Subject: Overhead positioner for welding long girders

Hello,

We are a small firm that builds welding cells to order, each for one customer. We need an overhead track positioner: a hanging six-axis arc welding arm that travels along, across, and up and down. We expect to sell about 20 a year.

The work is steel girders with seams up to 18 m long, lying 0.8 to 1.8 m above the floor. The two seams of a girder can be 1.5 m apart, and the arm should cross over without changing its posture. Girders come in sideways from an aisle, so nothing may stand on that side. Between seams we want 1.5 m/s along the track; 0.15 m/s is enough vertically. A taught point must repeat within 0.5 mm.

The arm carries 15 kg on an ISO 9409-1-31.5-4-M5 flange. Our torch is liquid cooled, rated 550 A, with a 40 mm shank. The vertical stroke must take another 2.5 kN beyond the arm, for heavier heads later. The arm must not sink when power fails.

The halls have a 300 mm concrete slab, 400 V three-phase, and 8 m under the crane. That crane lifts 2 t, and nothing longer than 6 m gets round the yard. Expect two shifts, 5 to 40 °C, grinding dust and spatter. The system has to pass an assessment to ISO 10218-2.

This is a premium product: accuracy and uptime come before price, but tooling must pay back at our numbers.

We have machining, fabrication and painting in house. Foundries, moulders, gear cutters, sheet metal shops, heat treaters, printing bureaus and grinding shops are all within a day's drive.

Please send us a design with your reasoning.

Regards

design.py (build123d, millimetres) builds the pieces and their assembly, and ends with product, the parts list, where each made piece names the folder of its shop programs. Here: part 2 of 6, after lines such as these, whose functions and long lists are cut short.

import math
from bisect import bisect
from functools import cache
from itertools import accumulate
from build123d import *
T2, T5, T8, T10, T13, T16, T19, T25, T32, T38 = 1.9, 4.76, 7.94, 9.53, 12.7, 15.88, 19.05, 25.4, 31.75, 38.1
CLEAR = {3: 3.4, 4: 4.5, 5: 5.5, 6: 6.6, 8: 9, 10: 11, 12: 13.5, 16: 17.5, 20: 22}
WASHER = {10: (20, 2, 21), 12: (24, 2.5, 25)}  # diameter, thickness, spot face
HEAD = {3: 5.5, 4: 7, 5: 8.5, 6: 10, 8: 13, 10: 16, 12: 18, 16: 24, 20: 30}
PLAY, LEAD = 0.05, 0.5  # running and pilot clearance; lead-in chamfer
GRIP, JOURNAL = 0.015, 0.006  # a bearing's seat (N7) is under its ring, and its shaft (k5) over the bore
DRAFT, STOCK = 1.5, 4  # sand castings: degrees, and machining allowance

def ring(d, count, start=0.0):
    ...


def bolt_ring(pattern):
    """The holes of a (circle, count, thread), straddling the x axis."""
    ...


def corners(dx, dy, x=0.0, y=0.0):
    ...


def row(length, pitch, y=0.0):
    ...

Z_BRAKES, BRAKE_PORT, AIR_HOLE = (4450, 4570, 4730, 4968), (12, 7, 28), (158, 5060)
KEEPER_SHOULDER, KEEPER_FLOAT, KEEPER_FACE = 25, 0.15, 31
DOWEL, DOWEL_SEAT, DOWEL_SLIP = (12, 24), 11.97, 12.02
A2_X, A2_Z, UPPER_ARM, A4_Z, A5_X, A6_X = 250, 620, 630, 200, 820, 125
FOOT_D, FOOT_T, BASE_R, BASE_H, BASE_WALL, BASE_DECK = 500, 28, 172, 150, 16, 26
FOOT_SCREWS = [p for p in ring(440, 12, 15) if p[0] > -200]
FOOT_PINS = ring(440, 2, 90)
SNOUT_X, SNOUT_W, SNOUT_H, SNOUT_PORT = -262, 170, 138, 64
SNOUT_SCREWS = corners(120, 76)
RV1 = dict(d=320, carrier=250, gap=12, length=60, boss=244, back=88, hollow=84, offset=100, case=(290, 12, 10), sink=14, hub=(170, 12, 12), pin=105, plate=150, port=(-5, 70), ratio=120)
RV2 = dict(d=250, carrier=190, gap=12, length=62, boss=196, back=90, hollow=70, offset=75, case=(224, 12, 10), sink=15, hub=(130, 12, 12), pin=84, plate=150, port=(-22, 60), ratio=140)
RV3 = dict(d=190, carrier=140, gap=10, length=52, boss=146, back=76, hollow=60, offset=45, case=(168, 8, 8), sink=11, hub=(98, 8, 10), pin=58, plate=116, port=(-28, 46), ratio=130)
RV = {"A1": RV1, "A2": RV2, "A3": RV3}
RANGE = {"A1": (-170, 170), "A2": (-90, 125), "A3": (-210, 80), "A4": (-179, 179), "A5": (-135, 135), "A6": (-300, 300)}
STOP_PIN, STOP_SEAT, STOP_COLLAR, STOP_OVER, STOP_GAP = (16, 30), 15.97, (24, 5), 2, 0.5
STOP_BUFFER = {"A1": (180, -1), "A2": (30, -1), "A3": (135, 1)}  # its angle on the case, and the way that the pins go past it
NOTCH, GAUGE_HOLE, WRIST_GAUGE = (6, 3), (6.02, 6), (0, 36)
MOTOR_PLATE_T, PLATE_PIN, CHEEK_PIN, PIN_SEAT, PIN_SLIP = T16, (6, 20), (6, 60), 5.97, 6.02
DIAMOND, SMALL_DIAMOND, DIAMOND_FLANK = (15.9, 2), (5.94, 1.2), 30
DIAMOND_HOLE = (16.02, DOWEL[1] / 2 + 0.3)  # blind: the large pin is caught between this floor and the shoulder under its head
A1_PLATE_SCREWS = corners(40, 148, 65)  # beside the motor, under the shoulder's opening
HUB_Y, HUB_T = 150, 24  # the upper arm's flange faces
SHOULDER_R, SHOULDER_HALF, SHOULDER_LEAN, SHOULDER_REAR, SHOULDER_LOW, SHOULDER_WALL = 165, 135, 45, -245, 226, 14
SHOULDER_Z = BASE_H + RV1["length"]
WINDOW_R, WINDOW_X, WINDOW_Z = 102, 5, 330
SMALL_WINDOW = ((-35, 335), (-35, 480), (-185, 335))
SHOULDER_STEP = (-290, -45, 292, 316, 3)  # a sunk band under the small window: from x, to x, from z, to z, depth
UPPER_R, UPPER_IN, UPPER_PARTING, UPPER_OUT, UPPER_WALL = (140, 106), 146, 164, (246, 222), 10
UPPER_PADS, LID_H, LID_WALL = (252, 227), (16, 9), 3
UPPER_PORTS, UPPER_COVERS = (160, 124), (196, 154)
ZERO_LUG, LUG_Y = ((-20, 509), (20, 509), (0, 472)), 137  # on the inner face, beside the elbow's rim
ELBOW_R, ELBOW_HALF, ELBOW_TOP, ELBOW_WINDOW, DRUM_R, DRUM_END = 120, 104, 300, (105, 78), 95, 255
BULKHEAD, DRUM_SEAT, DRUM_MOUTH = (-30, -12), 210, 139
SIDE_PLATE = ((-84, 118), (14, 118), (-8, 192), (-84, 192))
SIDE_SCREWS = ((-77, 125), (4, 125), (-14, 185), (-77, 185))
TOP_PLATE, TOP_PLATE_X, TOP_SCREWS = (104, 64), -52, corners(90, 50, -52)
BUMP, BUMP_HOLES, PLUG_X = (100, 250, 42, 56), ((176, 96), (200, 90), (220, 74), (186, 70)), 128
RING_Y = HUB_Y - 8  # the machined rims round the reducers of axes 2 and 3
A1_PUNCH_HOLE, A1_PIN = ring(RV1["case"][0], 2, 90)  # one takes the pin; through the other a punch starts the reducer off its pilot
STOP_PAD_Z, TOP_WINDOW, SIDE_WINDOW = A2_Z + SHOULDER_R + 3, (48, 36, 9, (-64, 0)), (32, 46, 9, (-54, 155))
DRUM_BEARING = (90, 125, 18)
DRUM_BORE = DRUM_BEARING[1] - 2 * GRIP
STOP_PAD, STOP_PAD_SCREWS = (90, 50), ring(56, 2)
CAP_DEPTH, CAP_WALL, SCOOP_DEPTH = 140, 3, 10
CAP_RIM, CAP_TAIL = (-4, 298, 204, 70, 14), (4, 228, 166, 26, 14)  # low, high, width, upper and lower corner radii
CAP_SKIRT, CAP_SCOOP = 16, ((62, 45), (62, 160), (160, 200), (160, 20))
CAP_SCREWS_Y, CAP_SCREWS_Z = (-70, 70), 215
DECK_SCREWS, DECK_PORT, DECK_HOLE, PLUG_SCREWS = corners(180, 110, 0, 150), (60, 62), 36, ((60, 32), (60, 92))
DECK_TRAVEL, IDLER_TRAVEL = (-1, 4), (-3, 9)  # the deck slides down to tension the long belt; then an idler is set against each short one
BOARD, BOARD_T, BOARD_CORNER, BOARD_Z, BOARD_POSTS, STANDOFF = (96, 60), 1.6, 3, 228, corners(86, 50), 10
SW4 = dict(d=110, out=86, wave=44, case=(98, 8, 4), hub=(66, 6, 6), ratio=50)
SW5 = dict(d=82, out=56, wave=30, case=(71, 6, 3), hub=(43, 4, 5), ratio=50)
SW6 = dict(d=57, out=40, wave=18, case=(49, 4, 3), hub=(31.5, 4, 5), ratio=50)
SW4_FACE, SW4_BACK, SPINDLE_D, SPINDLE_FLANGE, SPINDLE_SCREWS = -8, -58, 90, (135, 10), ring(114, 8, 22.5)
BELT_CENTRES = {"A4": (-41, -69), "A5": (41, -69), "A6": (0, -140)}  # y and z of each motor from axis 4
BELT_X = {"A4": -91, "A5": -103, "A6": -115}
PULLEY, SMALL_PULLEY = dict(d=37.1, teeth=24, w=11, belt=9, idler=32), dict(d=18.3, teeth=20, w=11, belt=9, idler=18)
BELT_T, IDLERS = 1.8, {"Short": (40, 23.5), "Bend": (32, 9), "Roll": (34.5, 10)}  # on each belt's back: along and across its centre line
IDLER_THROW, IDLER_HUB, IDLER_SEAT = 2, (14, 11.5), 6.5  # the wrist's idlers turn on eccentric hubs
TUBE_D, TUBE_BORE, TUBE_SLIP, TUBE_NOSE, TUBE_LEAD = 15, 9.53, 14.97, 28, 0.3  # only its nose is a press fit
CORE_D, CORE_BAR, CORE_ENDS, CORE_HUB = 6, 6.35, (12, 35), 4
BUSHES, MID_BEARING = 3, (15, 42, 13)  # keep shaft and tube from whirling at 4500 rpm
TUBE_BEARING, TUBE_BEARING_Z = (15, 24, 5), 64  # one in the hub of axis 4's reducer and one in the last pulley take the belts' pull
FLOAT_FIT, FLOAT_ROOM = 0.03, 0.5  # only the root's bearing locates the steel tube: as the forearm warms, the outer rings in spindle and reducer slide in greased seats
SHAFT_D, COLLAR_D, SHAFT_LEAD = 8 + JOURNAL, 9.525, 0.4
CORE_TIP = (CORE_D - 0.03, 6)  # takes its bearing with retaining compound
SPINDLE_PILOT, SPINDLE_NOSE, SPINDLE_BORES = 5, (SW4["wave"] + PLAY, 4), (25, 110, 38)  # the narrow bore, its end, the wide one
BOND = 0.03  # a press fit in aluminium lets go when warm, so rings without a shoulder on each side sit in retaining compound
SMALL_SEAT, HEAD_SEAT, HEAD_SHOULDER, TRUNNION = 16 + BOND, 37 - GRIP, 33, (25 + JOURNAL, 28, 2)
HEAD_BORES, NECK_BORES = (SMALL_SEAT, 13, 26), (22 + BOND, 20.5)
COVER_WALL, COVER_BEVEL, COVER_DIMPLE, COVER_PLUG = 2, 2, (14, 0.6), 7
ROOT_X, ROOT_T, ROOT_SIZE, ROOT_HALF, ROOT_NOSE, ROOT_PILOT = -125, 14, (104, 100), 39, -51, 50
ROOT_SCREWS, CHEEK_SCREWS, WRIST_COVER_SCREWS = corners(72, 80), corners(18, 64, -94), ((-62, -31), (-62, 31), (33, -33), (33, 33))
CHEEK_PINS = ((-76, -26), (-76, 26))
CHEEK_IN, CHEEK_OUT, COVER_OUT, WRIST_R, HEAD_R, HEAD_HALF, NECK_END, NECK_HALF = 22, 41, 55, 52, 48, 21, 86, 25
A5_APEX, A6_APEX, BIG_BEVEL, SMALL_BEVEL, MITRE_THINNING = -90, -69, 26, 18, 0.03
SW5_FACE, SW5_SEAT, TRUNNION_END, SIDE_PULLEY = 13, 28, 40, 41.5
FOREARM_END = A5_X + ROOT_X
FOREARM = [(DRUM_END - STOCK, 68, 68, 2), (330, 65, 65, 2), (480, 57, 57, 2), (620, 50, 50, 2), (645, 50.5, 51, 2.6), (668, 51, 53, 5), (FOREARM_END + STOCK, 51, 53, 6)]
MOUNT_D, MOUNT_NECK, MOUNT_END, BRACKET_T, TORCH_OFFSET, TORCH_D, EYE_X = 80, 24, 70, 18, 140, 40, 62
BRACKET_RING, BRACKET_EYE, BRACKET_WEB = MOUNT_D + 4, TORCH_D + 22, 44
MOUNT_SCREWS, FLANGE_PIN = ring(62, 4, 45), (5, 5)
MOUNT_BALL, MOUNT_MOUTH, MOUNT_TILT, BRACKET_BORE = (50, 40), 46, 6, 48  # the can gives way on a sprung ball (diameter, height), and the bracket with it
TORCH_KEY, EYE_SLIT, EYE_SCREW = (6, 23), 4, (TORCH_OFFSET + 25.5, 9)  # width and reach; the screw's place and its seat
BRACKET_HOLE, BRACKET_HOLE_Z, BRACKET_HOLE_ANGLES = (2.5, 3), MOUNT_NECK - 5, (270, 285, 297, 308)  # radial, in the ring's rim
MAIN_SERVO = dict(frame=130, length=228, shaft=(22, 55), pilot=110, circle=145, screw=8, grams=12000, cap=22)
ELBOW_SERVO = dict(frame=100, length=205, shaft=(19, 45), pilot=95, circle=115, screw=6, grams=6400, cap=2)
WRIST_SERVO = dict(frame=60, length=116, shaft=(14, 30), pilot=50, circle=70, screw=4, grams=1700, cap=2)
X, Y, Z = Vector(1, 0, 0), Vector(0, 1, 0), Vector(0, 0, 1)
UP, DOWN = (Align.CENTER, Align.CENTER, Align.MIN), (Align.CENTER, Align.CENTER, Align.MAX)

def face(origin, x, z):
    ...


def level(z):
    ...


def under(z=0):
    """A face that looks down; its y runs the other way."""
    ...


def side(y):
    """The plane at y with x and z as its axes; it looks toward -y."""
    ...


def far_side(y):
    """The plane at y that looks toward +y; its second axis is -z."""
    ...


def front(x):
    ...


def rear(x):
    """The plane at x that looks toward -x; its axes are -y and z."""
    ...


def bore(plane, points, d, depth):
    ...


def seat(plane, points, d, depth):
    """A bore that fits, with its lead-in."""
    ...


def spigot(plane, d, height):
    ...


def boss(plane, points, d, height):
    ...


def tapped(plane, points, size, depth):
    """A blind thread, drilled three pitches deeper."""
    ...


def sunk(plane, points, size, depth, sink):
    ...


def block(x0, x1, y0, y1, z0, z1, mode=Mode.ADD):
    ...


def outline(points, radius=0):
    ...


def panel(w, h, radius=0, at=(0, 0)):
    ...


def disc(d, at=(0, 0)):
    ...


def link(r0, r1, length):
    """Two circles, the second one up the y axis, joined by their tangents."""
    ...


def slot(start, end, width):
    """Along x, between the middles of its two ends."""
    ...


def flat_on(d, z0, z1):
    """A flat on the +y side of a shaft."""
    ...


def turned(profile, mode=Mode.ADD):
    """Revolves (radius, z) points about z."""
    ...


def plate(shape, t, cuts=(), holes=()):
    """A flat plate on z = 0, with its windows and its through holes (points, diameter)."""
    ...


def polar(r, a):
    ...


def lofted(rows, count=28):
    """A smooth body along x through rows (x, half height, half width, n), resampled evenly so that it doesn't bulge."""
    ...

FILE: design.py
# ======================================================================== arm: castings and covers
def drafted(sketch, parting, y0, y1, r0=0, r1=0):
    """An outline in x and z, drawn both ways from the parting with draft; r0 and r1 round its two ends."""
    start = (side(parting) * sketch).face()
    with BuildPart() as part:
        if y0 < parting:
            extrude(start, parting - y0, taper=DRAFT)
        if y1 > parting:
            extrude(-start, y1 - parting, taper=DRAFT)
        for radius, end in ((r0, 0), (r1, -1)):
            if radius:
                fillet(part.faces().sort_by(Axis.Y)[end].outer_wire().edges(), radius)
    return part.part


def prism(sketch, y0, y1, radius=0):
    """The same without draft, for cores."""
    with BuildPart() as part:
        extrude(side(y1) * sketch, y1 - y0)
        if radius:
            fillet([e for end in (0, -1) for e in part.faces().sort_by(Axis.Y)[end].edges()], radius)
    return part.part


def window_core(sketch, wall_y, depth, lip):
    """The core of a window in a side wall, with its print; it leaves the window's edge rounded."""
    out = math.copysign(1, wall_y)
    with BuildSketch() as wider:
        offset(sketch.face(), lip + 1)
    with BuildPart() as part:
        add(prism(sketch, *sorted((wall_y, wall_y - out * depth))))
        add(drafted(wider.sketch, wall_y, *sorted((wall_y, wall_y + out * 45))))
        land = [f for f in part.faces().filter_by(Axis.Y) if abs(f.center().Y - wall_y) < 0.01][0]
        fillet(land.inner_wires()[0].edges(), lip)
    return part.part


def along_x(profile, z=0):
    """A solid of (radius, x) points about a line along x at that height."""
    with BuildPart() as part:
        revolve(level(z) * outline([(x, r) for r, x in profile]), Axis((0, 0, z), X))
    return part.part


def along_y(profile, x=0, z=0):
    with BuildPart() as part:
        revolve(level(z) * outline([(x + r, y) for r, y in profile]), Axis((x, 0, z), Y))
    return part.part


def stop_angles(axis):
    """For each end of the range: the angle of its pin round the reducer, and the axis's own when that meets the buffer."""
    (angle, sense), r = STOP_BUFFER[axis], RV[axis]["case"][0] / 2
    apart = math.degrees(2 * math.asin((STOP_COLLAR[0] + STOP_PIN[0]) / 4 / r))
    turns = [(round(end + out * (STOP_OVER + apart)), out) for end, out in zip(RANGE[axis], (-1, 1))]
    return [((angle - sense * turn) % 360, turn - out * apart) for turn, out in turns]


def stop_pins(axis):
    return [polar(RV[axis]["case"][0] / 2, math.radians(a)) for a in dict(stop_angles(axis))]


def stop_buffer_point(axis):
    return polar(RV[axis]["case"][0] / 2, math.radians(STOP_BUFFER[axis][0]))


TOWARD_BASE = Vector(-math.sin(math.radians(SHOULDER_LEAN)), 0, -math.cos(math.radians(SHOULDER_LEAN)))
# each reducer's output face, in the coordinates of the link that is screwed to it
HUB = {"A1": face((0, 0, BASE_H), -X, Z), "A2": face((0, HUB_Y, 0), TOWARD_BASE, -Y), "A3": face((0, HUB_Y, UPPER_ARM), -Z, -Y)}
ZERO_NOTCH = {name: plane * slot(start, end, NOTCH[0]) for name, plane, start, end in (
    ("base", face((0, 0, BASE_H + STOCK - 1), Y, Z), 158, 172), ("shoulder", face((A2_X, RING_Y, A2_Z), Z, Y), 142, 160), ("upper arm", face((0, UPPER_IN, 0), Z, -Y), 150, 170),
    ("lug", face((0, LUG_Y, UPPER_ARM), -Z, -Y), 118, 134), ("elbow", face((0, RING_Y, 0), -Z, Y), 104, 120))}


def hub_holes(axis, thick):
    """The screws with their spot faces, the diamond pin and the stop pins."""
    rv, plane, size = RV[axis], HUB[axis], RV[axis]["hub"][2]
    bore(plane, bolt_ring(rv["hub"]), CLEAR[size], thick + STOCK)
    bore(plane.offset(-thick), bolt_ring(rv["hub"]), WASHER[size][2], STOCK)
    bore(plane, [(rv["pin"], 0)], DOWEL_SEAT, DOWEL[1] / 2)
    bore(plane.offset(rv["gap"] - STOP_GAP), stop_pins(axis), STOP_SEAT, STOP_PIN[1])


@cache
def base_outside():
    top, lean = BASE_H + STOCK + 2, math.tan(math.radians(2))
    with BuildPart() as part:
        turned([(0, -STOCK), (FOOT_D / 2, -STOCK), (FOOT_D / 2 - 1, FOOT_T), (BASE_R, FOOT_T), (BASE_R - (top - FOOT_T) * lean, top), (0, top)])
        fillet([e for e in part.edges().filter_by(GeomType.CIRCLE) if abs(e.radius - BASE_R) < 0.1], 12)
        fillet([e for e in part.edges().filter_by(GeomType.CIRCLE) if e.center().Z > 1 and (e.radius > FOOT_D / 2 - 2 or e.center().Z > BASE_H)], 5)
        snout = extrude(level(-STOCK) * panel(180, SNOUT_W, 12, (SNOUT_X - 6 + 90, 0)), SNOUT_H + STOCK, taper=DRAFT, mode=Mode.PRIVATE)
        add(snout.fillet(6, snout.faces().sort_by(Axis.Z)[-1].edges()))
    return part.part


@cache
def base_core():
    top, deck, r = BASE_H + STOCK + 2, BASE_H - BASE_DECK - STOCK, RV1["hollow"] / 2
    with BuildSketch(level(-STOCK)) as room:
        Circle(BASE_R - BASE_WALL + 1)
        with Locations((SNOUT_X + BASE_WALL + 70, 0)):
            RectangleRounded(140, SNOUT_W - 2 * BASE_WALL, 14)
        fillet([v for v in room.vertices() if -160 < v.X < -130], 10)
    with BuildPart() as part:
        extrude(room.sketch, deck + STOCK, taper=2)
        fillet(part.faces().sort_by(Axis.Z)[-1].edges(), 8)
        extrude(room.sketch, -40, taper=3)
        turned([(0, deck - 1), (r + 1.3, deck - 1), (r, top), (r - 2, top + 35), (0, top + 35)])
    return part.part


def make_base():
    with BuildPart() as part:
        add(base_outside())
        add(base_core(), mode=Mode.SUBTRACT)
        block(-300, 300, -300, 300, -STOCK, 0, Mode.SUBTRACT)
        block(-200, 200, -200, 200, BASE_H + STOCK - 1, BASE_H + 2 * STOCK, Mode.SUBTRACT)
        seat(level(BASE_H + STOCK - 1), [(0, 0)], RV1["carrier"] + PLAY, STOCK - 1)  # the reducer's pilot
        hub_holes("A1", BASE_DECK)
        extrude(ZERO_NOTCH["base"], -NOTCH[1], mode=Mode.SUBTRACT)
        bore(level(FOOT_T), FOOT_PINS, DOWEL_SLIP, FOOT_T)
        bore(level(DIAMOND_HOLE[1]), FOOT_PINS[1:], *DIAMOND_HOLE)
        sunk(level(FOOT_T), FOOT_SCREWS, 16, FOOT_T, 2)
        block(SNOUT_X - 3 * STOCK, SNOUT_X, -SNOUT_W, SNOUT_W, 0, SNOUT_H, Mode.SUBTRACT)
        end = rear(SNOUT_X).shift_origin((SNOUT_X, 0, SNOUT_H / 2))
        bore(end, [(0, 0)], SNOUT_PORT, BASE_WALL + 8)
        tapped(end, SNOUT_SCREWS, 6, 10)
    return part.part


def shoulder_outline(r, rear_x, low, corner):
    """A bar that leans forward from the foot and ends round axis 2."""
    s, c = math.sin(math.radians(SHOULDER_LEAN)), math.cos(math.radians(SHOULDER_LEAN))
    back, chin = (A2_X - r * c, A2_Z + r * s), (A2_X + r * c, A2_Z - r * s)
    knee = (rear_x, back[1] - (back[0] - rear_x) * c / s)
    toe = (chin[0] - (chin[1] - low) * s / c, low)
    with BuildSketch() as sketch:
        with BuildLine():
            Polyline(back, knee, (rear_x, low), toe, chin)
            ThreePointArc(chin, (A2_X + r * s, A2_Z + r * c), back)
        make_face()
        fillet([v for v in sketch.vertices() if v.Y < knee[1] + 1], corner)
    return sketch.sketch


def on_shoulder_back(along, length, depth, radius):
    """An outline that straddles the sloping back, its middle that far down from axis 2."""
    return Pos(A2_X, A2_Z) * Rot(0, 0, 90 - SHOULDER_LEAN) * panel(length, depth, radius, (-along, SHOULDER_R))


@cache
def shoulder_outside():
    foot, r = SHOULDER_Z - STOCK - 1.5, RV1["d"] / 2 + 3
    with BuildPart() as part:
        add(drafted(shoulder_outline(SHOULDER_R, SHOULDER_REAR, SHOULDER_LOW, 54), 0, -SHOULDER_HALF, SHOULDER_HALF, 46, 20))
        turned([(0, foot), (r, foot), (r, 244), (r - 42, 296), (0, 296)])
        add(drafted(disc(2 * SHOULDER_R - 16, (A2_X, A2_Z)), 100, 100, RING_Y + 2, 0, 2))
        add(drafted(panel(STOP_PAD[0] + 10, 30, 5, (A2_X, A2_Z + SHOULDER_R - 8)), 0, -2, 128))  # carries the stop pad
        x0, x1, z0, z1, deep = SHOULDER_STEP
        for out in (-1, 1):  # the sunk band, and the scallops over the pin and the punch hole
            add(drafted(outline([(x0, z0), (x1 + 30, z0), (x1, z1), (x0, z1)], 6), out * 140, *sorted((out * 140, out * (SHOULDER_HALF - deep))), 2 * (out > 0), 2 * (out < 0)), mode=Mode.SUBTRACT)
            add(drafted(outline([(-12, 238), (12, 238), (34, 300), (-34, 300)], 8), out * 200, *sorted((out * 200, out * 138))), mode=Mode.SUBTRACT)
    return part.part


@cache
def shoulder_core():
    w, floor = SHOULDER_WALL, HUB_Y - RV2["length"]
    pilot, cup, throat = RV2["boss"] / 2 - STOCK, RV2["d"] / 2 + 2 - STOCK, RV1["boss"] / 2 - STOCK
    with BuildPart() as part:
        add(prism(shoulder_outline(SHOULDER_R - w, SHOULDER_REAR + w, SHOULDER_LOW + 10, 40), w - SHOULDER_HALF, SHOULDER_HALF - w, 32))
        add(along_y([(0, floor - 26), (cup + w + 4, floor - 26), (SHOULDER_R, SHOULDER_HALF), (0, SHOULDER_HALF)], A2_X, A2_Z), mode=Mode.SUBTRACT)
        add(along_y([(0, 0), (pilot, 0), (pilot, floor + STOCK), (cup, floor + STOCK), (cup - 3, 190), (0, 190)], A2_X, A2_Z))
        turned([(0, 160), (throat, 160), (throat, 262), (throat - 26, 290), (0, 290)])
        add(window_core(shoulder_outline(WINDOW_R, WINDOW_X, WINDOW_Z, 20), -SHOULDER_HALF, 30, 8))
        for out in (-1, 1):
            add(window_core(outline(SMALL_WINDOW, 10), out * SHOULDER_HALF, 30, 4))
        add(drafted(on_shoulder_back(378, 300, 100, 34), 0, -92, 92, 26, 26))  # over the motor of axis 1
        add(drafted(on_shoulder_back(140, 60, 90, 22), 0, -22, 22, 18, 18))
    return part.part


def make_shoulder():
    floor = face((A2_X, HUB_Y - RV2["length"], A2_Z), TOWARD_BASE, Y)
    with BuildPart() as part:
        add(shoulder_outside())
        add(shoulder_core(), mode=Mode.SUBTRACT)
        block(-200, 200, -200, 200, SHOULDER_Z - 20, SHOULDER_Z, Mode.SUBTRACT)
        seat(under(SHOULDER_Z), [(0, 0)], RV1["boss"] + PLAY, RV1["back"] - RV1["length"] + 2)
        tapped(under(SHOULDER_Z), bolt_ring(RV1["case"]), RV1["case"][2], 18)
        bore(under(SHOULDER_Z), [A1_PUNCH_HOLE, A1_PIN], DOWEL_SEAT, 40)
        bore(floor.offset(RING_Y - floor.origin.Y + STOCK), [(0, 0)], 2 * SHOULDER_R, STOCK)
        bore(floor.offset(60), [(0, 0)], RV2["d"] + 4, 60)
        seat(floor, [(0, 0)], RV2["boss"] + PLAY, 28)
        tapped(floor, bolt_ring(RV2["case"]), RV2["case"][2], 17)
        extrude(ZERO_NOTCH["shoulder"], -NOTCH[1], mode=Mode.SUBTRACT)
        top = level(STOP_PAD_Z).shift_origin((A2_X, 90, STOP_PAD_Z))
        block(A2_X - 70, A2_X + 70, -20, 150, top.origin.Z, top.origin.Z + 10, Mode.SUBTRACT)
        tapped(top, STOP_PAD_SCREWS, 6, 9)
    return part.part


def wedge(sketch, parting, y0, heights, radius, draft=True):
    """The upper arm's shape: flat on the inner side, thinning toward the elbow on the outer."""
    slope = face((0, heights[0], 0), X, (0, UPPER_ARM, heights[0] - heights[1]))
    with BuildPart() as part:
        add(drafted(sketch, parting, y0, heights[0] + 20) if draft else prism(sketch, y0, heights[0] + 20))
        split(bisect_by=slope, keep=Keep.BOTTOM)
        fillet(part.faces().sort_by(Axis.Y)[-1].edges(), radius)
        fillet(part.faces().sort_by(Axis.Y)[0].edges(), 9 if draft else 5)
    return part.part


UPPER_HUBS = tuple(zip((0, UPPER_ARM), (RV2, RV3), UPPER_PORTS, UPPER_COVERS, UPPER_PADS))


def lid_screws(port, cover):
    return ring((port + cover) / 2, 4, 45)


@cache
def upper_arm_outside():
    with BuildPart() as part:
        add(wedge(link(*UPPER_R, UPPER_ARM), UPPER_PARTING, UPPER_IN, UPPER_OUT, 26))
        add(drafted(outline(ZERO_LUG, 6), UPPER_IN + 2, LUG_Y, UPPER_IN + 2, 2))
        for z, _, _, cover, pad in UPPER_HUBS:
            add(along_y([(0, pad - 16), (cover / 2 + 0.6, pad - 16), (cover / 2, pad + STOCK), (0, pad + STOCK)], 0, z))
    return part.part


@cache
def upper_arm_core():
    w, hub = UPPER_WALL, HUB_Y + HUB_T + STOCK
    with BuildPart() as part:
        add(wedge(link(UPPER_R[0] - w - 1, UPPER_R[1] - w - 1, UPPER_ARM), 0, UPPER_IN + w, [y - w for y in UPPER_OUT], 18, False))
        for axis in ("A2", "A3"):
            bore(HUB[axis], stop_pins(axis), 2 * STOP_PIN[0] + 2, hub - HUB_Y)  # leaves a boss behind each stop pin
        for z, rv, port, _, pad in UPPER_HUBS:
            r, hollow = rv["carrier"] / 2 + 4, rv["hollow"] / 2
            add(along_y([(0, UPPER_IN), (r + 22, UPPER_IN), (r - 10, hub), (0, hub)], 0, z), mode=Mode.SUBTRACT)
            add(along_y([(0, 106), (hollow - 1, 106), (hollow, UPPER_IN), (hollow, hub + 8), (port / 2 + 1, hub + 8), (port / 2 - 1, pad + 45), (0, pad + 45)], 0, z))
    return part.part


def make_upper_arm():
    with BuildPart() as part:
        add(upper_arm_outside())
        add(upper_arm_core(), mode=Mode.SUBTRACT)
        for z, rv, port, cover, pad in UPPER_HUBS:
            outer = face((0, pad, z), X, Y)
            bore(outer.offset(STOCK), [(0, 0)], cover + 20, STOCK)
            tapped(outer, lid_screws(port, cover), 5, 9)
            seat(face((0, UPPER_IN, z), X, -Y), [(0, 0)], rv["carrier"] + PLAY, HUB_Y - UPPER_IN)
        for axis in ("A2", "A3"):
            hub_holes(axis, HUB_T)
        extrude(ZERO_NOTCH["upper arm"], -NOTCH[1], mode=Mode.SUBTRACT)
        extrude(ZERO_NOTCH["lug"], -2 * NOTCH[1], mode=Mode.SUBTRACT)
    return part.part


def hub_lid(port, cover, height):
    with BuildPart() as part:
        turned([(0, 0), (cover / 2, 0), (cover / 2, 3), (cover / 2 - height + 3, height), (0, height)])
        turned([(0, 0), (port / 2 - 4, 0), (port / 2 - 8, height - LID_WALL), (0, height - LID_WALL)], Mode.SUBTRACT)
        sunk(level(height), lid_screws(port, cover), 5, height, height - 4)
    return part.part


def make_shoulder_lid():
    return hub_lid(UPPER_PORTS[0], UPPER_COVERS[0], LID_H[0])


def make_elbow_lid():
    return hub_lid(UPPER_PORTS[1], UPPER_COVERS[1], LID_H[1])


def arch(low, high, width, upper, lower):
    """An outline across the forearm's direction, rounder on top."""
    with BuildSketch() as sketch:
        add(panel(width, high - low, at=(0, (low + high) / 2)))
        fillet(sketch.vertices().group_by(Axis.Y)[-1], upper)
        fillet(sketch.vertices().group_by(Axis.Y)[0], lower)
    return sketch.sketch


@cache
def elbow_outside():
    r, back, top = ELBOW_R, -ELBOW_R - 6, ELBOW_TOP + 3
    with BuildSketch() as profile:
        with BuildLine():
            ThreePointArc((-r * math.cos(0.35), -r * math.sin(0.35)), (0, -r), (r, 0))
            Line((r, 0), (r, 60))
            TangentArc((r, 60), (20, top), tangent=(0, 1))
            Polyline((20, top), (back, top), (back, -10), (-r * math.cos(0.35), -r * math.sin(0.35)))
        make_face()
        fillet([v for v in profile.vertices() if v.Y > top - 1], 12)
    with BuildPart() as part:
        add(drafted(profile.sketch, 0, -ELBOW_HALF, ELBOW_HALF, 8, 8))
        extrude(front(-200) * arch(-200, top + 1, 2 * ELBOW_HALF + 1, 72, 5), 400, mode=Mode.INTERSECT)
        add(drafted(disc(2 * r - 5), 60, 60, RING_Y + 2, 0, 2))
        add(along_x([(0, 0), (DRUM_R, 0), (DRUM_R - 2, DRUM_END - 5), (DRUM_R - 7, DRUM_END + STOCK), (0, DRUM_END + STOCK)], A4_Z))
        x0, x1, low, half = BUMP
        add(drafted(outline([(x0, low), (x1 - 18, low), (x1, low + 30), (x1, A4_Z - 20), (x0, A4_Z - 20)], 22), 0, -half, half, 12, 12))
    return part.part


@cache
def elbow_core():
    (r, high), floor = ELBOW_WINDOW, HUB_Y - RV3["length"]
    pilot, cup = RV3["boss"] / 2 - STOCK, RV3["d"] / 2 + 2 - STOCK
    with BuildSketch() as window:
        with BuildLine():
            ThreePointArc((-r, 0), (0, -r), (r, 0))
            Polyline((r, 0), (r, high), (-r, high), (-r, 0))
        make_face()
        fillet(window.vertices().group_by(Axis.Y)[-1], 28)
    with BuildPart() as part:
        add(prism(window.sketch, -ELBOW_HALF, floor - 22))
        add(drafted(window.sketch, -ELBOW_HALF, -ELBOW_HALF - 45, -ELBOW_HALF))
        add(along_y([(0, 0), (pilot, 0), (pilot, floor + STOCK), (cup, floor + STOCK), (cup - 3, 190), (0, 190)]))
        extrude(rear(BULKHEAD[0] - STOCK) * arch(28, ELBOW_TOP - 14, 162, 52, 16), 135)
        add(along_x([(0, -60), (41, -60), (41, BULKHEAD[1]), (80, BULKHEAD[1]), (80, DRUM_SEAT - 34), (58.5, DRUM_SEAT - 12), (58.5, 305), (0, 305)], A4_Z))
        add(prism(outline([(BULKHEAD[1], 92), (104, 92), (90, 170), (46, 250), (BULKHEAD[1], 250)], 18), -88, 88, 16))
        add(prism(outline([(132, BUMP[2] + 14), (226, BUMP[2] + 14), (236, 116), (190, 116), (160, 150), (132, 150)], 10), 16 - BUMP[3], BUMP[3] - 16, 8))
    return part.part


def make_elbow():
    floor = far_side(HUB_Y - RV3["length"])
    bulkhead, mouth = face((BULKHEAD[0], 0, A4_Z), -Y, -X), face((DRUM_END, 0, A4_Z), Y, X)
    with BuildPart() as part:
        add(elbow_outside())
        add(elbow_core(), mode=Mode.SUBTRACT)
        bore(far_side(RING_Y + STOCK), [(0, 0)], 2 * ELBOW_R, STOCK)
        bore(floor.offset(60), [(0, 0)], RV3["d"] + 4, 60)
        seat(floor, [(0, 0)], RV3["boss"] + PLAY, 24)
        tapped(floor, bolt_ring(RV3["case"]), RV3["case"][2], 15.5)
        extrude(ZERO_NOTCH["elbow"], -NOTCH[1], mode=Mode.SUBTRACT)
        block(-200, -ELBOW_R, -150, 150, -60, 320, Mode.SUBTRACT)
        tapped(rear(-ELBOW_R), DECK_SCREWS, 6, 12)
        seat(bulkhead.offset(STOCK), [(0, 0)], SW4["d"] + PLAY, STOCK)
        bore(bulkhead, [(0, 0)], SW4["out"] + 3, 20)
        tapped(bulkhead, bolt_ring(SW4["case"]), SW4["case"][2], 10)
        bore(mouth.offset(10), [(0, 0)], 2 * DRUM_R + 20, 10)
        bore(mouth, [(0, 0)], DRUM_MOUTH, DRUM_END - DRUM_SEAT - DRUM_BEARING[2])
        seat(mouth.offset(DRUM_SEAT + DRUM_BEARING[2] - DRUM_END), [(0, 0)], DRUM_BORE, DRUM_BEARING[2])  # bearing 6918
        block(-ELBOW_R, 40, -60, 60, ELBOW_TOP, ELBOW_TOP + 10, Mode.SUBTRACT)
        extrude(level(ELBOW_TOP) * panel(*TOP_WINDOW), -20, mode=Mode.SUBTRACT)
        tapped(level(ELBOW_TOP), TOP_SCREWS, 4, 7)
        extrude(side(-ELBOW_HALF) * panel(*SIDE_WINDOW), -26, mode=Mode.SUBTRACT)
        tapped(side(-ELBOW_HALF), SIDE_SCREWS, 4, 8)
        tapped(side(-BUMP[3]), BUMP_HOLES, 6, 9)  # for a hose holder
        bore(side(-DRUM_R), [(PLUG_X, A4_Z)], 16, 18)  # the gauge of axis 4 screws in here
    return part.part


def make_side_plate():
    return plate(outline(SIDE_PLATE, 6), T2, holes=[(SIDE_SCREWS, CLEAR[4])])


def make_top_plate():
    return plate(panel(*TOP_PLATE, 6, (TOP_PLATE_X, 0)), T2, holes=[(TOP_SCREWS, CLEAR[4])])


def make_stop_pad():
    """A steel face on the shoulder's crown, for the spirit level by which the arm is set plumb."""
    with BuildPart() as part:
        extrude(panel(*STOP_PAD, 6), T10)
        sunk(level(T10), STOP_PAD_SCREWS, 6, T10, T10 - 3.5)
    return part.part


def cap_body(inset):
    """The rear cap, from the elbow's face at x = 0; each side has a shallow scoop."""
    shrunk = lambda low, high, width, upper, lower: arch(low + inset, high - inset, width - 2 * inset, upper - inset, lower - inset)
    with BuildPart() as part:
        loft([rear(0) * shrunk(*CAP_RIM), rear(-CAP_SKIRT) * shrunk(*CAP_RIM), rear(inset - CAP_DEPTH) * shrunk(*CAP_TAIL)], ruled=True)
        chamfer(part.faces().sort_by(Axis.X)[0].edges(), 5)
        for out in (-1, 1):
            floor = lambda depth, lift: out * (CAP_RIM[2] / 2 - SCOOP_DEPTH - inset + lift - (depth - CAP_SKIRT) * (CAP_RIM[2] - CAP_TAIL[2]) / 2 / (CAP_DEPTH - CAP_SKIRT))
            rims = [Face(Wire.make_polygon([(-(d - grow * (d < 100)), floor(d - grow * (d < 100), lift), z + grow * (1 if z > 100 else -1)) for d, z in CAP_SCOOP]))
                    for lift, grow in ((0, inset / 2), (SCOOP_DEPTH + 4, 22 + inset / 2))]
            loft(rims, ruled=True, mode=Mode.SUBTRACT)
    return part.part


CAP_SCREWS = ([face((-T13 / 2, y, CAP_RIM[0]), X, -Z) for y in CAP_SCREWS_Y]
              + [face((-T13 / 2, out * CAP_RIM[2] / 2, CAP_SCREWS_Z), X, Y * out) for out in (-1, 1)])


def make_rear_cap():
    with BuildPart() as part:
        add(cap_body(0))
        add(cap_body(CAP_WALL), mode=Mode.SUBTRACT)
        for plane in CAP_SCREWS:
            bore(plane, [(0, 0)], CLEAR[4], CAP_WALL + 1)
    return part.part


@cache
def forearm_outside():
    with BuildPart() as part:
        add(lofted(FOREARM))
        for out in (-1, 1):  # the flat that carries the maker's name
            floor = [(x, out * (r - 5.5), z) for x, r, half in ((318, 65.5, 21), (478, 57, 15)) for z in ((-half, half) if x < 400 else (half, -half))]
            rim = [(x + math.copysign(3, x - 400), y + out * 12, z + math.copysign(3, z)) for x, y, z in floor]
            loft([Face(Wire.make_polygon(points)) for points in (floor, rim)], mode=Mode.SUBTRACT)
    return part.part


@cache
def forearm_core():
    start, end, r = DRUM_END + 20, FOREARM_END - 18, SPINDLE_D / 2 - STOCK
    with BuildPart() as part:
        add(lofted([(start, r + 2, r + 2, 2), (start + 25, 57, 53, 2), (480, 49, 45, 2), (620, 42, 42, 2), (end - 20, 42, 42, 2.4), (end, 30, 30, 2)]))
        add(along_x([(0, DRUM_END - 50), (r, DRUM_END - 50), (r, start + 10), (21, start + 20), (21, FOREARM_END + 50), (0, FOREARM_END + 50)]))
    return part.part


def make_forearm():
    with BuildPart() as part:
        add(forearm_outside())
        add(forearm_core(), mode=Mode.SUBTRACT)
        block(DRUM_END - 20, DRUM_END, -90, 90, -90, 90, Mode.SUBTRACT)
        block(FOREARM_END, FOREARM_END + 20, -90, 90, -90, 90, Mode.SUBTRACT)
        seat(rear(DRUM_END), [(0, 0)], SPINDLE_D + PLAY, 6)
        tapped(rear(DRUM_END), SPINDLE_SCREWS, 6, 12)
        seat(front(FOREARM_END), [(0, 0)], ROOT_PILOT + PLAY, 6)
        tapped(front(FOREARM_END), ROOT_SCREWS, 5, 11)
    return part.part


# ======================================================================== arm: machined pieces
def motor_plate_screws(rv):
    return A1_PLATE_SCREWS if rv is RV1 else [polar(rv["plate"] / 2, math.radians(a)) for a in (90, 150, 210, 270)]


def motor_plate_pins(rv):
    """A round pin and a diamond pin set the input gear's centre distance."""
    return [polar(rv["plate"] / 2, math.radians(a)) for a in (105, 255)]


def servo_screws(servo, x=0.0, y=0.0):
    return [(x + a, y + b) for a, b in ring(servo["circle"], 4, 45)]


def earth_point(rv):
    return polar(rv["plate"] / 2, math.radians(120))


def motor_plate(rv, servo):
    """Holds the motor off centre, so that the harness passes it on its way through the reducer."""
    at, t, r = (rv["offset"], 0), MOTOR_PLATE_T, rv["plate"] / 2 + 13
    with BuildSketch() as shape:
        Circle(r)
        with Locations(at):
            RectangleRounded(servo["frame"], 2 * r - 4 if rv is RV1 else servo["frame"], 12)
        if rv is RV1:
            Rectangle(rv["offset"], 2 * r - 4, align=(Align.MIN, Align.CENTER))
        else:
            fillet([v for v in shape.vertices() if abs(math.hypot(v.X, v.Y) - r) < 0.01 and abs(v.Y) > 1], 12)
    with BuildPart() as part:
        extrude(shape.sketch, t)
        seat(level(t), [at], servo["pilot"] + PLAY, 5)
        bore(level(t), [at], servo["shaft"][0] + 14, t)
        bore(level(t), [(rv["port"][0], 0)], rv["port"][1], t)
        bore(level(t), servo_screws(servo, *at), servo["screw"], t)
        sunk(level(t), motor_plate_screws(rv), 8, t, 8.5)
        bore(level(t), motor_plate_pins(rv), PIN_SLIP, t)
        if rv is not RV2:
            bore(level(t), [earth_point(rv)], 8, t)
    return part.part


def make_a1_motor_plate():
    return motor_plate(RV1, MAIN_SERVO)


def make_a2_motor_plate():
    return motor_plate(RV2, MAIN_SERVO)


def make_a3_motor_plate():
    return motor_plate(RV3, ELBOW_SERVO)


DECK_EDGE_HOLES = [Plane(rear(0).location.inverse() * plane.location).offset(-CAP_WALL - 0.1) for plane in CAP_SCREWS]


def deck_idler(axis):
    """On the deck, with x along its slot and away from the belt."""
    (y, z), (along, across) = BELT_CENTRES[axis], IDLERS["Short"]
    toward_motor = Vector(-y, z).normalized()
    out = Vector(toward_motor.Y, -toward_motor.X) * math.copysign(1, y)
    return face(Vector(0, A4_Z) + toward_motor * along + out * across, out, Z)


def deck_slots():
    with BuildSketch() as slots:
        with Locations(*(Location((x, y, 0), -90) for x, y in DECK_SCREWS)):
            add(slot(*DECK_TRAVEL, CLEAR[6]))
        with Locations(deck_idler("A4").location, deck_idler("A5").location):
            add(slot(*IDLER_TRAVEL, CLEAR[6]))
    return slots.sketch


def make_motor_deck():
    """Closes the elbow's back and carries the three wrist motors; its x is the arm's -y."""
    low, high, width, upper, lower = CAP_RIM
    inset, motors = CAP_WALL + 0.1, [(-y, A4_Z + z) for y, z in BELT_CENTRES.values()]
    with BuildPart() as part:
        extrude(arch(low + inset, high - inset, width - 2 * inset, upper - inset, lower - inset), T13)
        seat(level(T13), motors, WRIST_SERVO["pilot"] + PLAY, T13)
        bore(level(T13), [DECK_PORT], DECK_HOLE, T13)
        bore(level(T13), [p for at in motors for p in servo_screws(WRIST_SERVO, *at)] + list(PLUG_SCREWS), 4, T13)
        bore(level(T13), [(x, BOARD_Z + y) for x, y in BOARD_POSTS], 3, T13)
        extrude(deck_slots(), T13, mode=Mode.SUBTRACT)
        for plane in DECK_EDGE_HOLES:
            tapped(plane, [(0, 0)], 4, 9)
    return part.part


def make_encoder_board():
    return plate(panel(*BOARD, BOARD_CORNER), BOARD_T, holes=[(BOARD_POSTS, 3.2)])


SPINDLE_LENGTH, SPINDLE_LAND = DRUM_END - SW4_FACE, (DRUM_SEAT - SW4_FACE, DRUM_SEAT - SW4_FACE + DRUM_BEARING[2])
SPINDLE_GAUGE = face((1 - SPINDLE_D / 2, 0, PLUG_X - SW4_FACE), Y, -X)


def make_spindle():
    """Runs in the elbow's drum and carries the forearm; z = 0 lies on the reducer."""
    r, (d, t), end, (low, high) = SPINDLE_D / 2, SPINDLE_FLANGE, SPINDLE_LENGTH, SPINDLE_LAND
    neck, step, hollow = SPINDLE_BORES
    with BuildPart() as part:
        turned([(0, 0), (r - 1 - LEAD, 0), (r - 1, LEAD), (r - 1, low - 2), (r + JOURNAL, low), (r + JOURNAL, high), (r + 4, high), (r + 4, end - t), (d / 2, end - t), (d / 2, end), (0, end)])
        spigot(level(end), SPINDLE_D, SPINDLE_PILOT)
        spigot(under(), *SPINDLE_NOSE)
        bore(level(step), [(0, 0)], neck, step + SPINDLE_NOSE[1])
        bore(SPINDLE_GAUGE, [(0, 0)], *GAUGE_HOLE)
        bore(under(step), [(0, 0)], hollow, end)
        seat(level(end + SPINDLE_PILOT), [(0, 0)], MID_BEARING[1] + FLOAT_FIT, MID_BEARING[2] + FLOAT_ROOM)  # bearing 6302
        tapped(under(), bolt_ring(SW4["hub"]), SW4["hub"][2], 11)
        bore(level(end), SPINDLE_SCREWS, CLEAR[6], t)
    return part.part


TUBE_START, CORE_START = BELT_X["A6"] + PULLEY["w"] - TUBE_BEARING[2], BELT_X["A6"] - CORE_HUB
TUBE_LENGTH, CORE_LENGTH = A5_X + A5_APEX - 12 - TUBE_START, A5_X + ROOT_NOSE - 2 - CORE_START
TUBE_FLAT, CORE_FLAT = BELT_X["A5"] + PULLEY["w"] + 0.5 - TUBE_START, TUBE_START - CORE_START

def make_bend_tube():
    inside, r, nose, step = TUBE_BORE / 2, TUBE_SLIP / 2, (TUBE_D + JOURNAL) / 2, TUBE_LENGTH - TUBE_NOSE
    with BuildPart() as part:
        turned([(inside, 0), (r - TUBE_LEAD, 0), (r, TUBE_LEAD), (r, step), (nose, step), (nose, TUBE_LENGTH), (inside, TUBE_LENGTH)])
        flat_on(TUBE_SLIP, 0, TUBE_FLAT)
    return part.part


def make_roll_shaft():
    with BuildPart() as part:
        Cylinder(CORE_D / 2, CORE_LENGTH - CORE_TIP[1], align=UP)
        boss(level(CORE_ENDS[0]), [(0, 0)], CORE_BAR, CORE_LENGTH - sum(CORE_ENDS))
        boss(level(CORE_LENGTH - CORE_TIP[1]), [(0, 0)], *CORE_TIP)
        flat_on(CORE_D, 0, CORE_FLAT)
    return part.part


def shaft(length, low, high, flat):
    """A shaft with a collar that its bearings stop on, and a flat on its far end."""
    r, c = SHAFT_D / 2, SHAFT_LEAD
    with BuildPart() as part:
        turned([(0, 0), (r - c, 0), (r, c), (r, low), (COLLAR_D / 2, low), (COLLAR_D / 2, high), (r, high), (r, length - c), (r - c, length), (0, length)])
        flat_on(SHAFT_D, flat, length)
    return part.part


SHAFT_END = SIDE_PULLEY + SMALL_PULLEY["w"]
CROSS_START, STUB_START, NECK_START = 11, 8, 8  # where each begins, from its bevel's apex
SHAFTS = {name: [end - start for end in ends] for name, start, *ends in (
    ("bend cross", CROSS_START, SHAFT_END, CHEEK_IN + 5, CHEEK_OUT - 5, CHEEK_OUT), ("roll cross", STUB_START, SHAFT_END, CHEEK_IN + 5, CHEEK_OUT - 5, CHEEK_OUT),
    ("stub", STUB_START, SHAFT_END, 24, TRUNNION_END - 5, CHEEK_OUT), ("neck", NECK_START, 107, 26, 70, 88))}


def make_bend_cross_shaft():
    return shaft(*SHAFTS["bend cross"])


def make_roll_cross_shaft():
    return shaft(*SHAFTS["roll cross"])


def make_stub_shaft():
    return shaft(*SHAFTS["stub"])


def make_neck_shaft():
    return shaft(*SHAFTS["neck"])


STRIP, STRIP_SCREWS = (12, 76), ((0, -28), (0, 28))
ROOT_BORES = ((32 - GRIP, ROOT_X - 4, -120), (29, -120, -76), (21, -76, -58), (13 + BOND, -58, ROOT_NOSE))  # bearing 6002, the two mitres, bearing 686


def make_wrist_root():
    """Holds the first two bevel pairs; its nose leaves room for the head at 135 degrees."""
    face_x, w = ROOT_X + ROOT_T, ROOT_SIZE[0] / 2
    nose, h = -ROOT_NOSE - 38, ROOT_SIZE[1] / 2
    half = [(face_x - 1, h), (face_x, h), (face_x, ROOT_HALF), (ROOT_NOSE - ROOT_HALF + nose, ROOT_HALF), (ROOT_NOSE, nose)]
    with BuildSketch() as plan:
        add(outline(half + [(x, -z) for x, z in half[::-1]]))
        fillet([v for v in plan.vertices() if abs(v.X - face_x) < 0.01 and abs(v.Y) < h - 1], 7.5)
    with BuildPart() as part:
        extrude(front(ROOT_X) * panel(*ROOT_SIZE, 9), ROOT_T)
        spigot(rear(ROOT_X), ROOT_PILOT, 4)
        add(prism(plan.sketch, -CHEEK_IN, CHEEK_IN))
        for d, start, end in ROOT_BORES:
            bore(rear(start), [(0, 0)], d, end - start)
        seat(rear(ROOT_BORES[0][1]), [(0, 0)], ROOT_BORES[0][0], 1)
        seat(front(ROOT_NOSE), [(0, 0)], ROOT_BORES[-1][0], 1)
        bore(far_side(CHEEK_IN), [(A5_APEX, 0)], ROOT_BORES[1][0], 16)
        bore(side(-CHEEK_IN), [(A6_APEX, 0)], ROOT_BORES[2][0], 18)
        for plane in (far_side, lambda y: side(-y)):
            tapped(plane(CHEEK_IN), CHEEK_SCREWS, 5, 13.5)
            tapped(plane(w), [(ROOT_X + ROOT_T / 2, z) for _, z in STRIP_SCREWS], 3, 6)
        bore(side(-CHEEK_IN), CHEEK_PINS, PIN_SEAT, 2 * CHEEK_IN)
        sunk(front(face_x), ROOT_SCREWS, 5, ROOT_T, 6)
    return part.part


def make_bearing_washer():
    """Lies behind the root's pilot, and keeps the tube's bearing in against the thrust of its mitre."""
    return plate(disc(ROOT_PILOT - 0.6), T2, [disc(27)])


def make_wrist_strip():
    return plate(panel(*STRIP, 2), T2, holes=[(STRIP_SCREWS, CLEAR[3])])


def cheek_outline():
    start = ROOT_X + ROOT_T + 0.2
    with BuildSketch() as sketch:
        Circle(WRIST_R)
        add(panel(-start, 2 * ROOT_HALF, 0, (start / 2, 0)))
        fillet([v for v in sketch.vertices() if start + 1 < v.X < 0], 10)
    return sketch.sketch


def cheek(apex, idler):
    """z = 0 is its inner face. Two pins through the root put both cheeks in line."""
    t = CHEEK_OUT - CHEEK_IN
    with BuildPart() as part:
        extrude(cheek_outline(), t, dir=Z)
        for plane in (level(t), under()):
            seat(plane, [(apex, 0)], SMALL_SEAT, t)  # two bearings 688
        sunk(level(t), CHEEK_SCREWS, 5, t, 6)
        bore(level(t), CHEEK_PINS, PIN_SLIP, t)
        tapped(level(t), WRIST_COVER_SCREWS, 3, 8)
        tapped(level(t), [(apex + idler[0] + IDLER_THROW, idler[1])], 4, 11)
    return part.part


def make_bend_cheek():
    t, floor = CHEEK_OUT - CHEEK_IN, SW5_SEAT - CHEEK_IN
    with BuildPart() as part:
        add(cheek(A5_APEX, IDLERS["Bend"]))
        seat(level(t), [(0, 0)], SW5["d"] + PLAY, t - floor)
        bore(level(t), [(0, 0)], SW5["out"] + 3, t)
        bore(level(floor), bolt_ring(SW5["case"]), SW5["case"][2], floor)
    return part.part


def make_roll_cheek():
    t = CHEEK_OUT - CHEEK_IN
    with BuildPart() as part:
        add(cheek(A6_APEX, IDLERS["Roll"]))
        seat(under(), [(0, 0)], HEAD_SEAT, 8)  # bearing 6805
        bore(level(t), [(0, 0)], HEAD_SHOULDER, t)
        bore(level(t), [WRIST_GAUGE], GAUGE_HOLE[0], t)
    return part.part


def make_wrist_cover():
    t = COVER_OUT - CHEEK_OUT
    with BuildPart() as part:
        extrude(cheek_outline(), t, dir=Z)
        chamfer(part.faces().sort_by(Axis.Z)[-1].edges(), COVER_BEVEL)
        with BuildSketch():
            add(slot(A5_APEX, 0, 34))
            add(panel(60, 46, 10, (A5_APEX / 2, 0)))  # round the idler
        extrude(amount=t - COVER_WALL, mode=Mode.SUBTRACT)
        bore(level(t), [(0, 0), (A6_APEX, 0)], *COVER_DIMPLE)
        bore(level(t), [(0, 0), (A6_APEX, 0)], COVER_PLUG, COVER_WALL)
        sunk(level(t), WRIST_COVER_SCREWS, 3, t, 4)
    return part.part


def make_wrist_head():
    with BuildSketch() as shape:
        Circle(HEAD_R)
        add(panel(NECK_END, 2 * NECK_HALF, 0, (NECK_END / 2, 0)))
        fillet([v for v in shape.vertices() if 30 < v.X < HEAD_R], 10)
    with BuildPart() as part:
        add(prism(shape.sketch, -HEAD_HALF, HEAD_HALF))
        boss(side(-HEAD_HALF), [(0, 0)], *TRUNNION[1:])
        spigot(side(-HEAD_HALF), TRUNNION[0], TRUNNION_END - HEAD_HALF)
        bore(far_side(HEAD_HALF), [(0, 0)], HEAD_BORES[2], HEAD_HALF + 17)
        seat(side(-TRUNNION_END), [(0, 0)], HEAD_BORES[0], TRUNNION_END - 19)  # two bearings 688
        bore(side(-TRUNNION_END), [(0, 0)], HEAD_BORES[1], TRUNNION_END)
        seat(far_side(HEAD_HALF), [(0, 0)], SW5["out"] + PLAY, HEAD_HALF - SW5_FACE)  # the reducer's pilot
        tapped(far_side(SW5_FACE), bolt_ring(SW5["hub"]), SW5["hub"][2], 11.5)
        bore(side(-HEAD_HALF), [WRIST_GAUGE], *GAUGE_HOLE)
        seat(front(NECK_END), [(0, 0)], NECK_BORES[0], NECK_END - 19)  # bearing 608
        bore(front(NECK_END), [(0, 0)], NECK_BORES[1], NECK_END - 6)
        tapped(front(NECK_END), bolt_ring(SW6["case"]), SW6["case"][2], 9)
    return part.part


def bracket_plan():
    with BuildSketch() as plan:
        Circle(BRACKET_RING / 2)
        add(panel(TORCH_OFFSET, BRACKET_WEB, 0, (TORCH_OFFSET / 2, 0)))
        with Locations((TORCH_OFFSET, 0)):
            Circle(BRACKET_EYE / 2)
        fillet([v for v in plan.vertices() if abs(abs(v.Y) - BRACKET_WEB / 2) < 0.01], 10)
    return plan.sketch


def bracket_crank():
    low, o, high = MOUNT_NECK - BRACKET_T, TORCH_OFFSET, EYE_X + BRACKET_T
    with BuildSketch() as crank:
        add(outline([(-44, low), (58, low), (o - 28, EYE_X), (o + 33, EYE_X), (o + 33, high), (o - 38, high), (48, MOUNT_NECK), (-44, MOUNT_NECK)]))
        fillet([v for v in crank.vertices() if 0 < v.X < o], 12)
    return crank.sketch


def eye_slots():
    """The keyway that clocks the torch, and the slit across which a screw draws the eye shut."""
    r = TORCH_D / 2
    return slot(TORCH_OFFSET - TORCH_KEY[1], TORCH_OFFSET - r + 4, TORCH_KEY[0]), slot(TORCH_OFFSET + r - 3, TORCH_OFFSET + BRACKET_EYE / 2 + 3, EYE_SLIT)


BRACKET_HOLES = [face((x, y, BRACKET_HOLE_Z), Z, (x, y, 0)) for x, y in (polar(BRACKET_RING / 2, math.radians(a)) for a in BRACKET_HOLE_ANGLES)]


def make_torch_bracket():
    """A ring on the back of the collision mount's can, clear of its stem, and a clamping eye for the torch; z = 0 is the tool flange."""
    low, high, (x, head) = MOUNT_NECK - BRACKET_T, EYE_X + BRACKET_T, EYE_SCREW
    with BuildPart() as part:
        extrude(bracket_plan(), 100)
        add(prism(bracket_crank(), -50, 50), mode=Mode.INTERSECT)
        bore(level(MOUNT_NECK), [(0, 0)], BRACKET_BORE, BRACKET_T)
        seat(level(high), [(TORCH_OFFSET, 0)], TORCH_D + PLAY, BRACKET_T)
        for cut in eye_slots():
            extrude(level(high) * cut, -BRACKET_T - 1, mode=Mode.SUBTRACT)
        sunk(under(low), MOUNT_SCREWS, 5, BRACKET_T, 6)
        sunk(side(-BRACKET_EYE / 2), [(x, high - BRACKET_T / 2)], 5, BRACKET_EYE / 2, BRACKET_EYE / 2 - head)
        bore(far_side(BRACKET_EYE / 2), [(x, BRACKET_T / 2 - high)], 5, BRACKET_EYE / 2)
        for plane in BRACKET_HOLES:
            bore(plane, [(0, 0)], *BRACKET_HOLE)
    return part.part


# ======================================================================== bought parts
def cap_screw(d, length):
    """ISO 4762."""
    with BuildPart() as part:
        turned([(0, -length), (d / 2 - 0.3, -length), (d / 2, 0.3 - length), (d / 2, 0), (HEAD[d] / 2, 0), (HEAD[d] / 2, 0.9 * d), (HEAD[d] / 2 - 0.1 * d, d), (0, d)])
        with BuildSketch(level(d)):
            RegularPolygon(0.41 * d, 6, major_radius=False)
        extrude(amount=-0.55 * d, mode=Mode.SUBTRACT)
    return part.part


def washer_screw(d, length):
    """ISO 10644: a cap screw with its washer captive; length is under the washer."""
    across, t, _ = WASHER[d]
    with BuildPart() as part:
        with Locations((0, 0, t)):
            add(cap_screw(d, length + t))
        Cylinder(across / 2, t, align=UP)
    return part.part


def button_screw(d, length):
    """ISO 7380."""
    with BuildPart() as part:
        turned([(0, -length), (d / 2 - 0.3, -length), (d / 2, 0.3 - length), (d / 2, 0), (0.92 * d, 0), (0.92 * d, 0.1 * d), (0.75 * d, 0.34 * d), (0.42 * d, 0.55 * d), (0, 0.55 * d)])
        with BuildSketch(level(0.55 * d)):
            RegularPolygon(0.31 * d, 6, major_radius=False)
        extrude(amount=-0.32 * d, mode=Mode.SUBTRACT)
    return part.part


HEXAGON = {10: (16, 6.4, 8.4), 12: (18, 7.5, 10.8), 20: (30, 12.5, 18), 24: (36, 15, 21.5)}  # across flats, head, nut


def hex_bolt(d, length):
    """ISO 4017."""
    with BuildPart() as part:
        with BuildSketch():
            RegularPolygon(HEXAGON[d][0] / 2, 6, major_radius=False)
        extrude(amount=HEXAGON[d][1])
        turned([(0, -length), (d / 2 - 0.6, -length), (d / 2, 0.6 - length), (d / 2, 0), (0, 0)])
    return part.part


def hex_nut(d, thin=False):
    """ISO 4032, or ISO 4035."""
    with BuildPart() as part:
        with BuildSketch():
            RegularPolygon(HEXAGON[d][0] / 2, 6, major_radius=False)
            Circle(d / 2, mode=Mode.SUBTRACT)
        extrude(amount=d / 2 if thin else HEXAGON[d][2])
    return part.part


def collar_nut(d):
    """DIN 6331."""
    with BuildPart() as part:
        with BuildSketch():
            RegularPolygon(HEXAGON[d][0] / 2, 6, major_radius=False)
        extrude(amount=1.5 * d)
        boss(level(0), [(0, 0)], 45, 6)
        bore(level(1.5 * d), [(0, 0)], d, 1.5 * d)
    return part.part


def set_screw(d, length):
    """ISO 4026."""
    with BuildPart() as part:
        turned([(0, -length), (0.39 * d, -length), (d / 2, 0.12 * d - length), (d / 2, 0), (0, 0)])
        with BuildSketch():
            RegularPolygon(d / 4, 6, major_radius=False)
        extrude(amount=-0.45 * min(d, length), mode=Mode.SUBTRACT)
    return part.part


def revolved(profile):
    with BuildPart() as part:
        turned(profile)
    return part.part


def dowel(d, length):
    c = 0.1 * d
    return revolved([(0, 0), (d / 2 - c, 0), (d / 2, c), (d / 2, length - c), (d / 2 - c, length), (0, length)])


def diamond_pin(d, length, head, land):
    """The lower half is its round shank, which is pressed in. The head bears on two lands, and is relieved along x, which is set toward the other locator."""
    c, r, half = 0.1 * d, head / 2, length / 2
    tip = math.sqrt(r * r - land * land / 4)
    waist = land / 2 + tip * math.tan(math.radians(DIAMOND_FLANK))
    with BuildPart() as part:
        turned([(0, 0), (d / 2 - c, 0), (d / 2, c), (d / 2, half), (r, half), (r, length - c), (r - c, length), (0, length)])
        for out in (-1, 1):
            relief = [(land / 2, d), (land / 2, tip), (waist, 0), (land / 2, -tip), (land / 2, -d), (d, -d), (d, d)]
            extrude(level(half) * outline([(out * x, y) for x, y in relief]), half, dir=Z, mode=Mode.SUBTRACT)
    return part.part


def sleeve(inside, outside, z0, z1):
    return revolved([(inside / 2, z0), (outside / 2, z0), (outside / 2, z1), (inside / 2, z1)])


def earth_screw():
    """M8, with its toothed washer captive."""
    with BuildPart() as part:
        with Locations((0, 0, 1)):
            add(cap_screw(8, 11))
        with BuildSketch():
            Circle(6)
            with PolarLocations(6, 12):
                Rectangle(3, 1.8)
        extrude(amount=1)
    return part.part


def shoulder_screw():
    """ISO 7379, shoulder 16 on M12."""
    n = KEEPER_SHOULDER
    with BuildPart() as part:
        turned([(0, -n - 18), (6, -n - 18), (6, -n), (7.99, -n), (7.99, 0), (12, 0), (12, 11), (0, 11)])
        with BuildSketch(level(11)):
            RegularPolygon(4, 6, major_radius=False)
        extrude(amount=-6, mode=Mode.SUBTRACT)
    return part.part


def bearing_ring(size, outer):
    inside, outside, width = size
    split_at = inside + 0.32 * (outside - inside)
    return sleeve(split_at + 0.2, outside, 0, width) if outer else sleeve(inside, split_at, 0, width)


def rail_section(rail, gap=0.0):
    w, h = rail["w"] / 2 + gap, rail["h"] + gap
    half = [(w, 0), (w, 0.36 * h), (w - 4, 0.46 * h - gap), (w - 4, 0.66 * h - gap), (w, 0.76 * h - 2 * gap), (w, h - 2), (w - 2, h)]
    return outline(half + [(-y, z) for y, z in half[::-1]])


def profile_rail(rail, length, holes=None):
    with BuildPart() as part:
        extrude(front(0.05) * rail_section(rail), length - 0.1)
        sunk(level(rail["h"]), holes or row(length, rail["pitch"]), rail["screw"], rail["h"], rail["sink"])
    return part.part


def ball_block(rail):
    """Flange block with scrapers; z = 0 is the rail's underside."""
    (length, width), top = rail["block"], rail["top"]
    with BuildPart() as part:
        block(-length / 2, length / 2, -0.36 * width, 0.36 * width, 8, top - 1)
        block(-0.37 * length, 0.37 * length, -width / 2, width / 2, top - 20, top)
        extrude(front(-length / 2) * rail_section(rail, PLAY), length, mode=Mode.SUBTRACT)
        bore(level(top), corners(*rail["holes"]), rail["tap"], 20)
    return part.part


def rail_brake(rail):
    """Springs press its shoes on the rail, and air opens them; z = 0 is the rail's underside."""
    (length, width), top = rail["block"], rail["top"]
    with BuildPart() as part:
        block(-length / 2, length / 2, -width / 2, width / 2, 8, top)
        extrude(front(-length / 2) * rail_section(rail, PLAY), length, mode=Mode.SUBTRACT)
        bore(level(top), corners(*rail["holes"]), rail["tap"], 20)
        boss(far_side(width / 2), [(0, -BRAKE_PORT[2])], *BRAKE_PORT[:2])
    return part.part


def servo_bays(servo):
    """From and to along the motor: winding, brake and encoder."""
    n = servo["length"]
    return (16, 0.58 * n), (0.58 * n + 8, 0.82 * n), (0.82 * n + 4, n - 5)
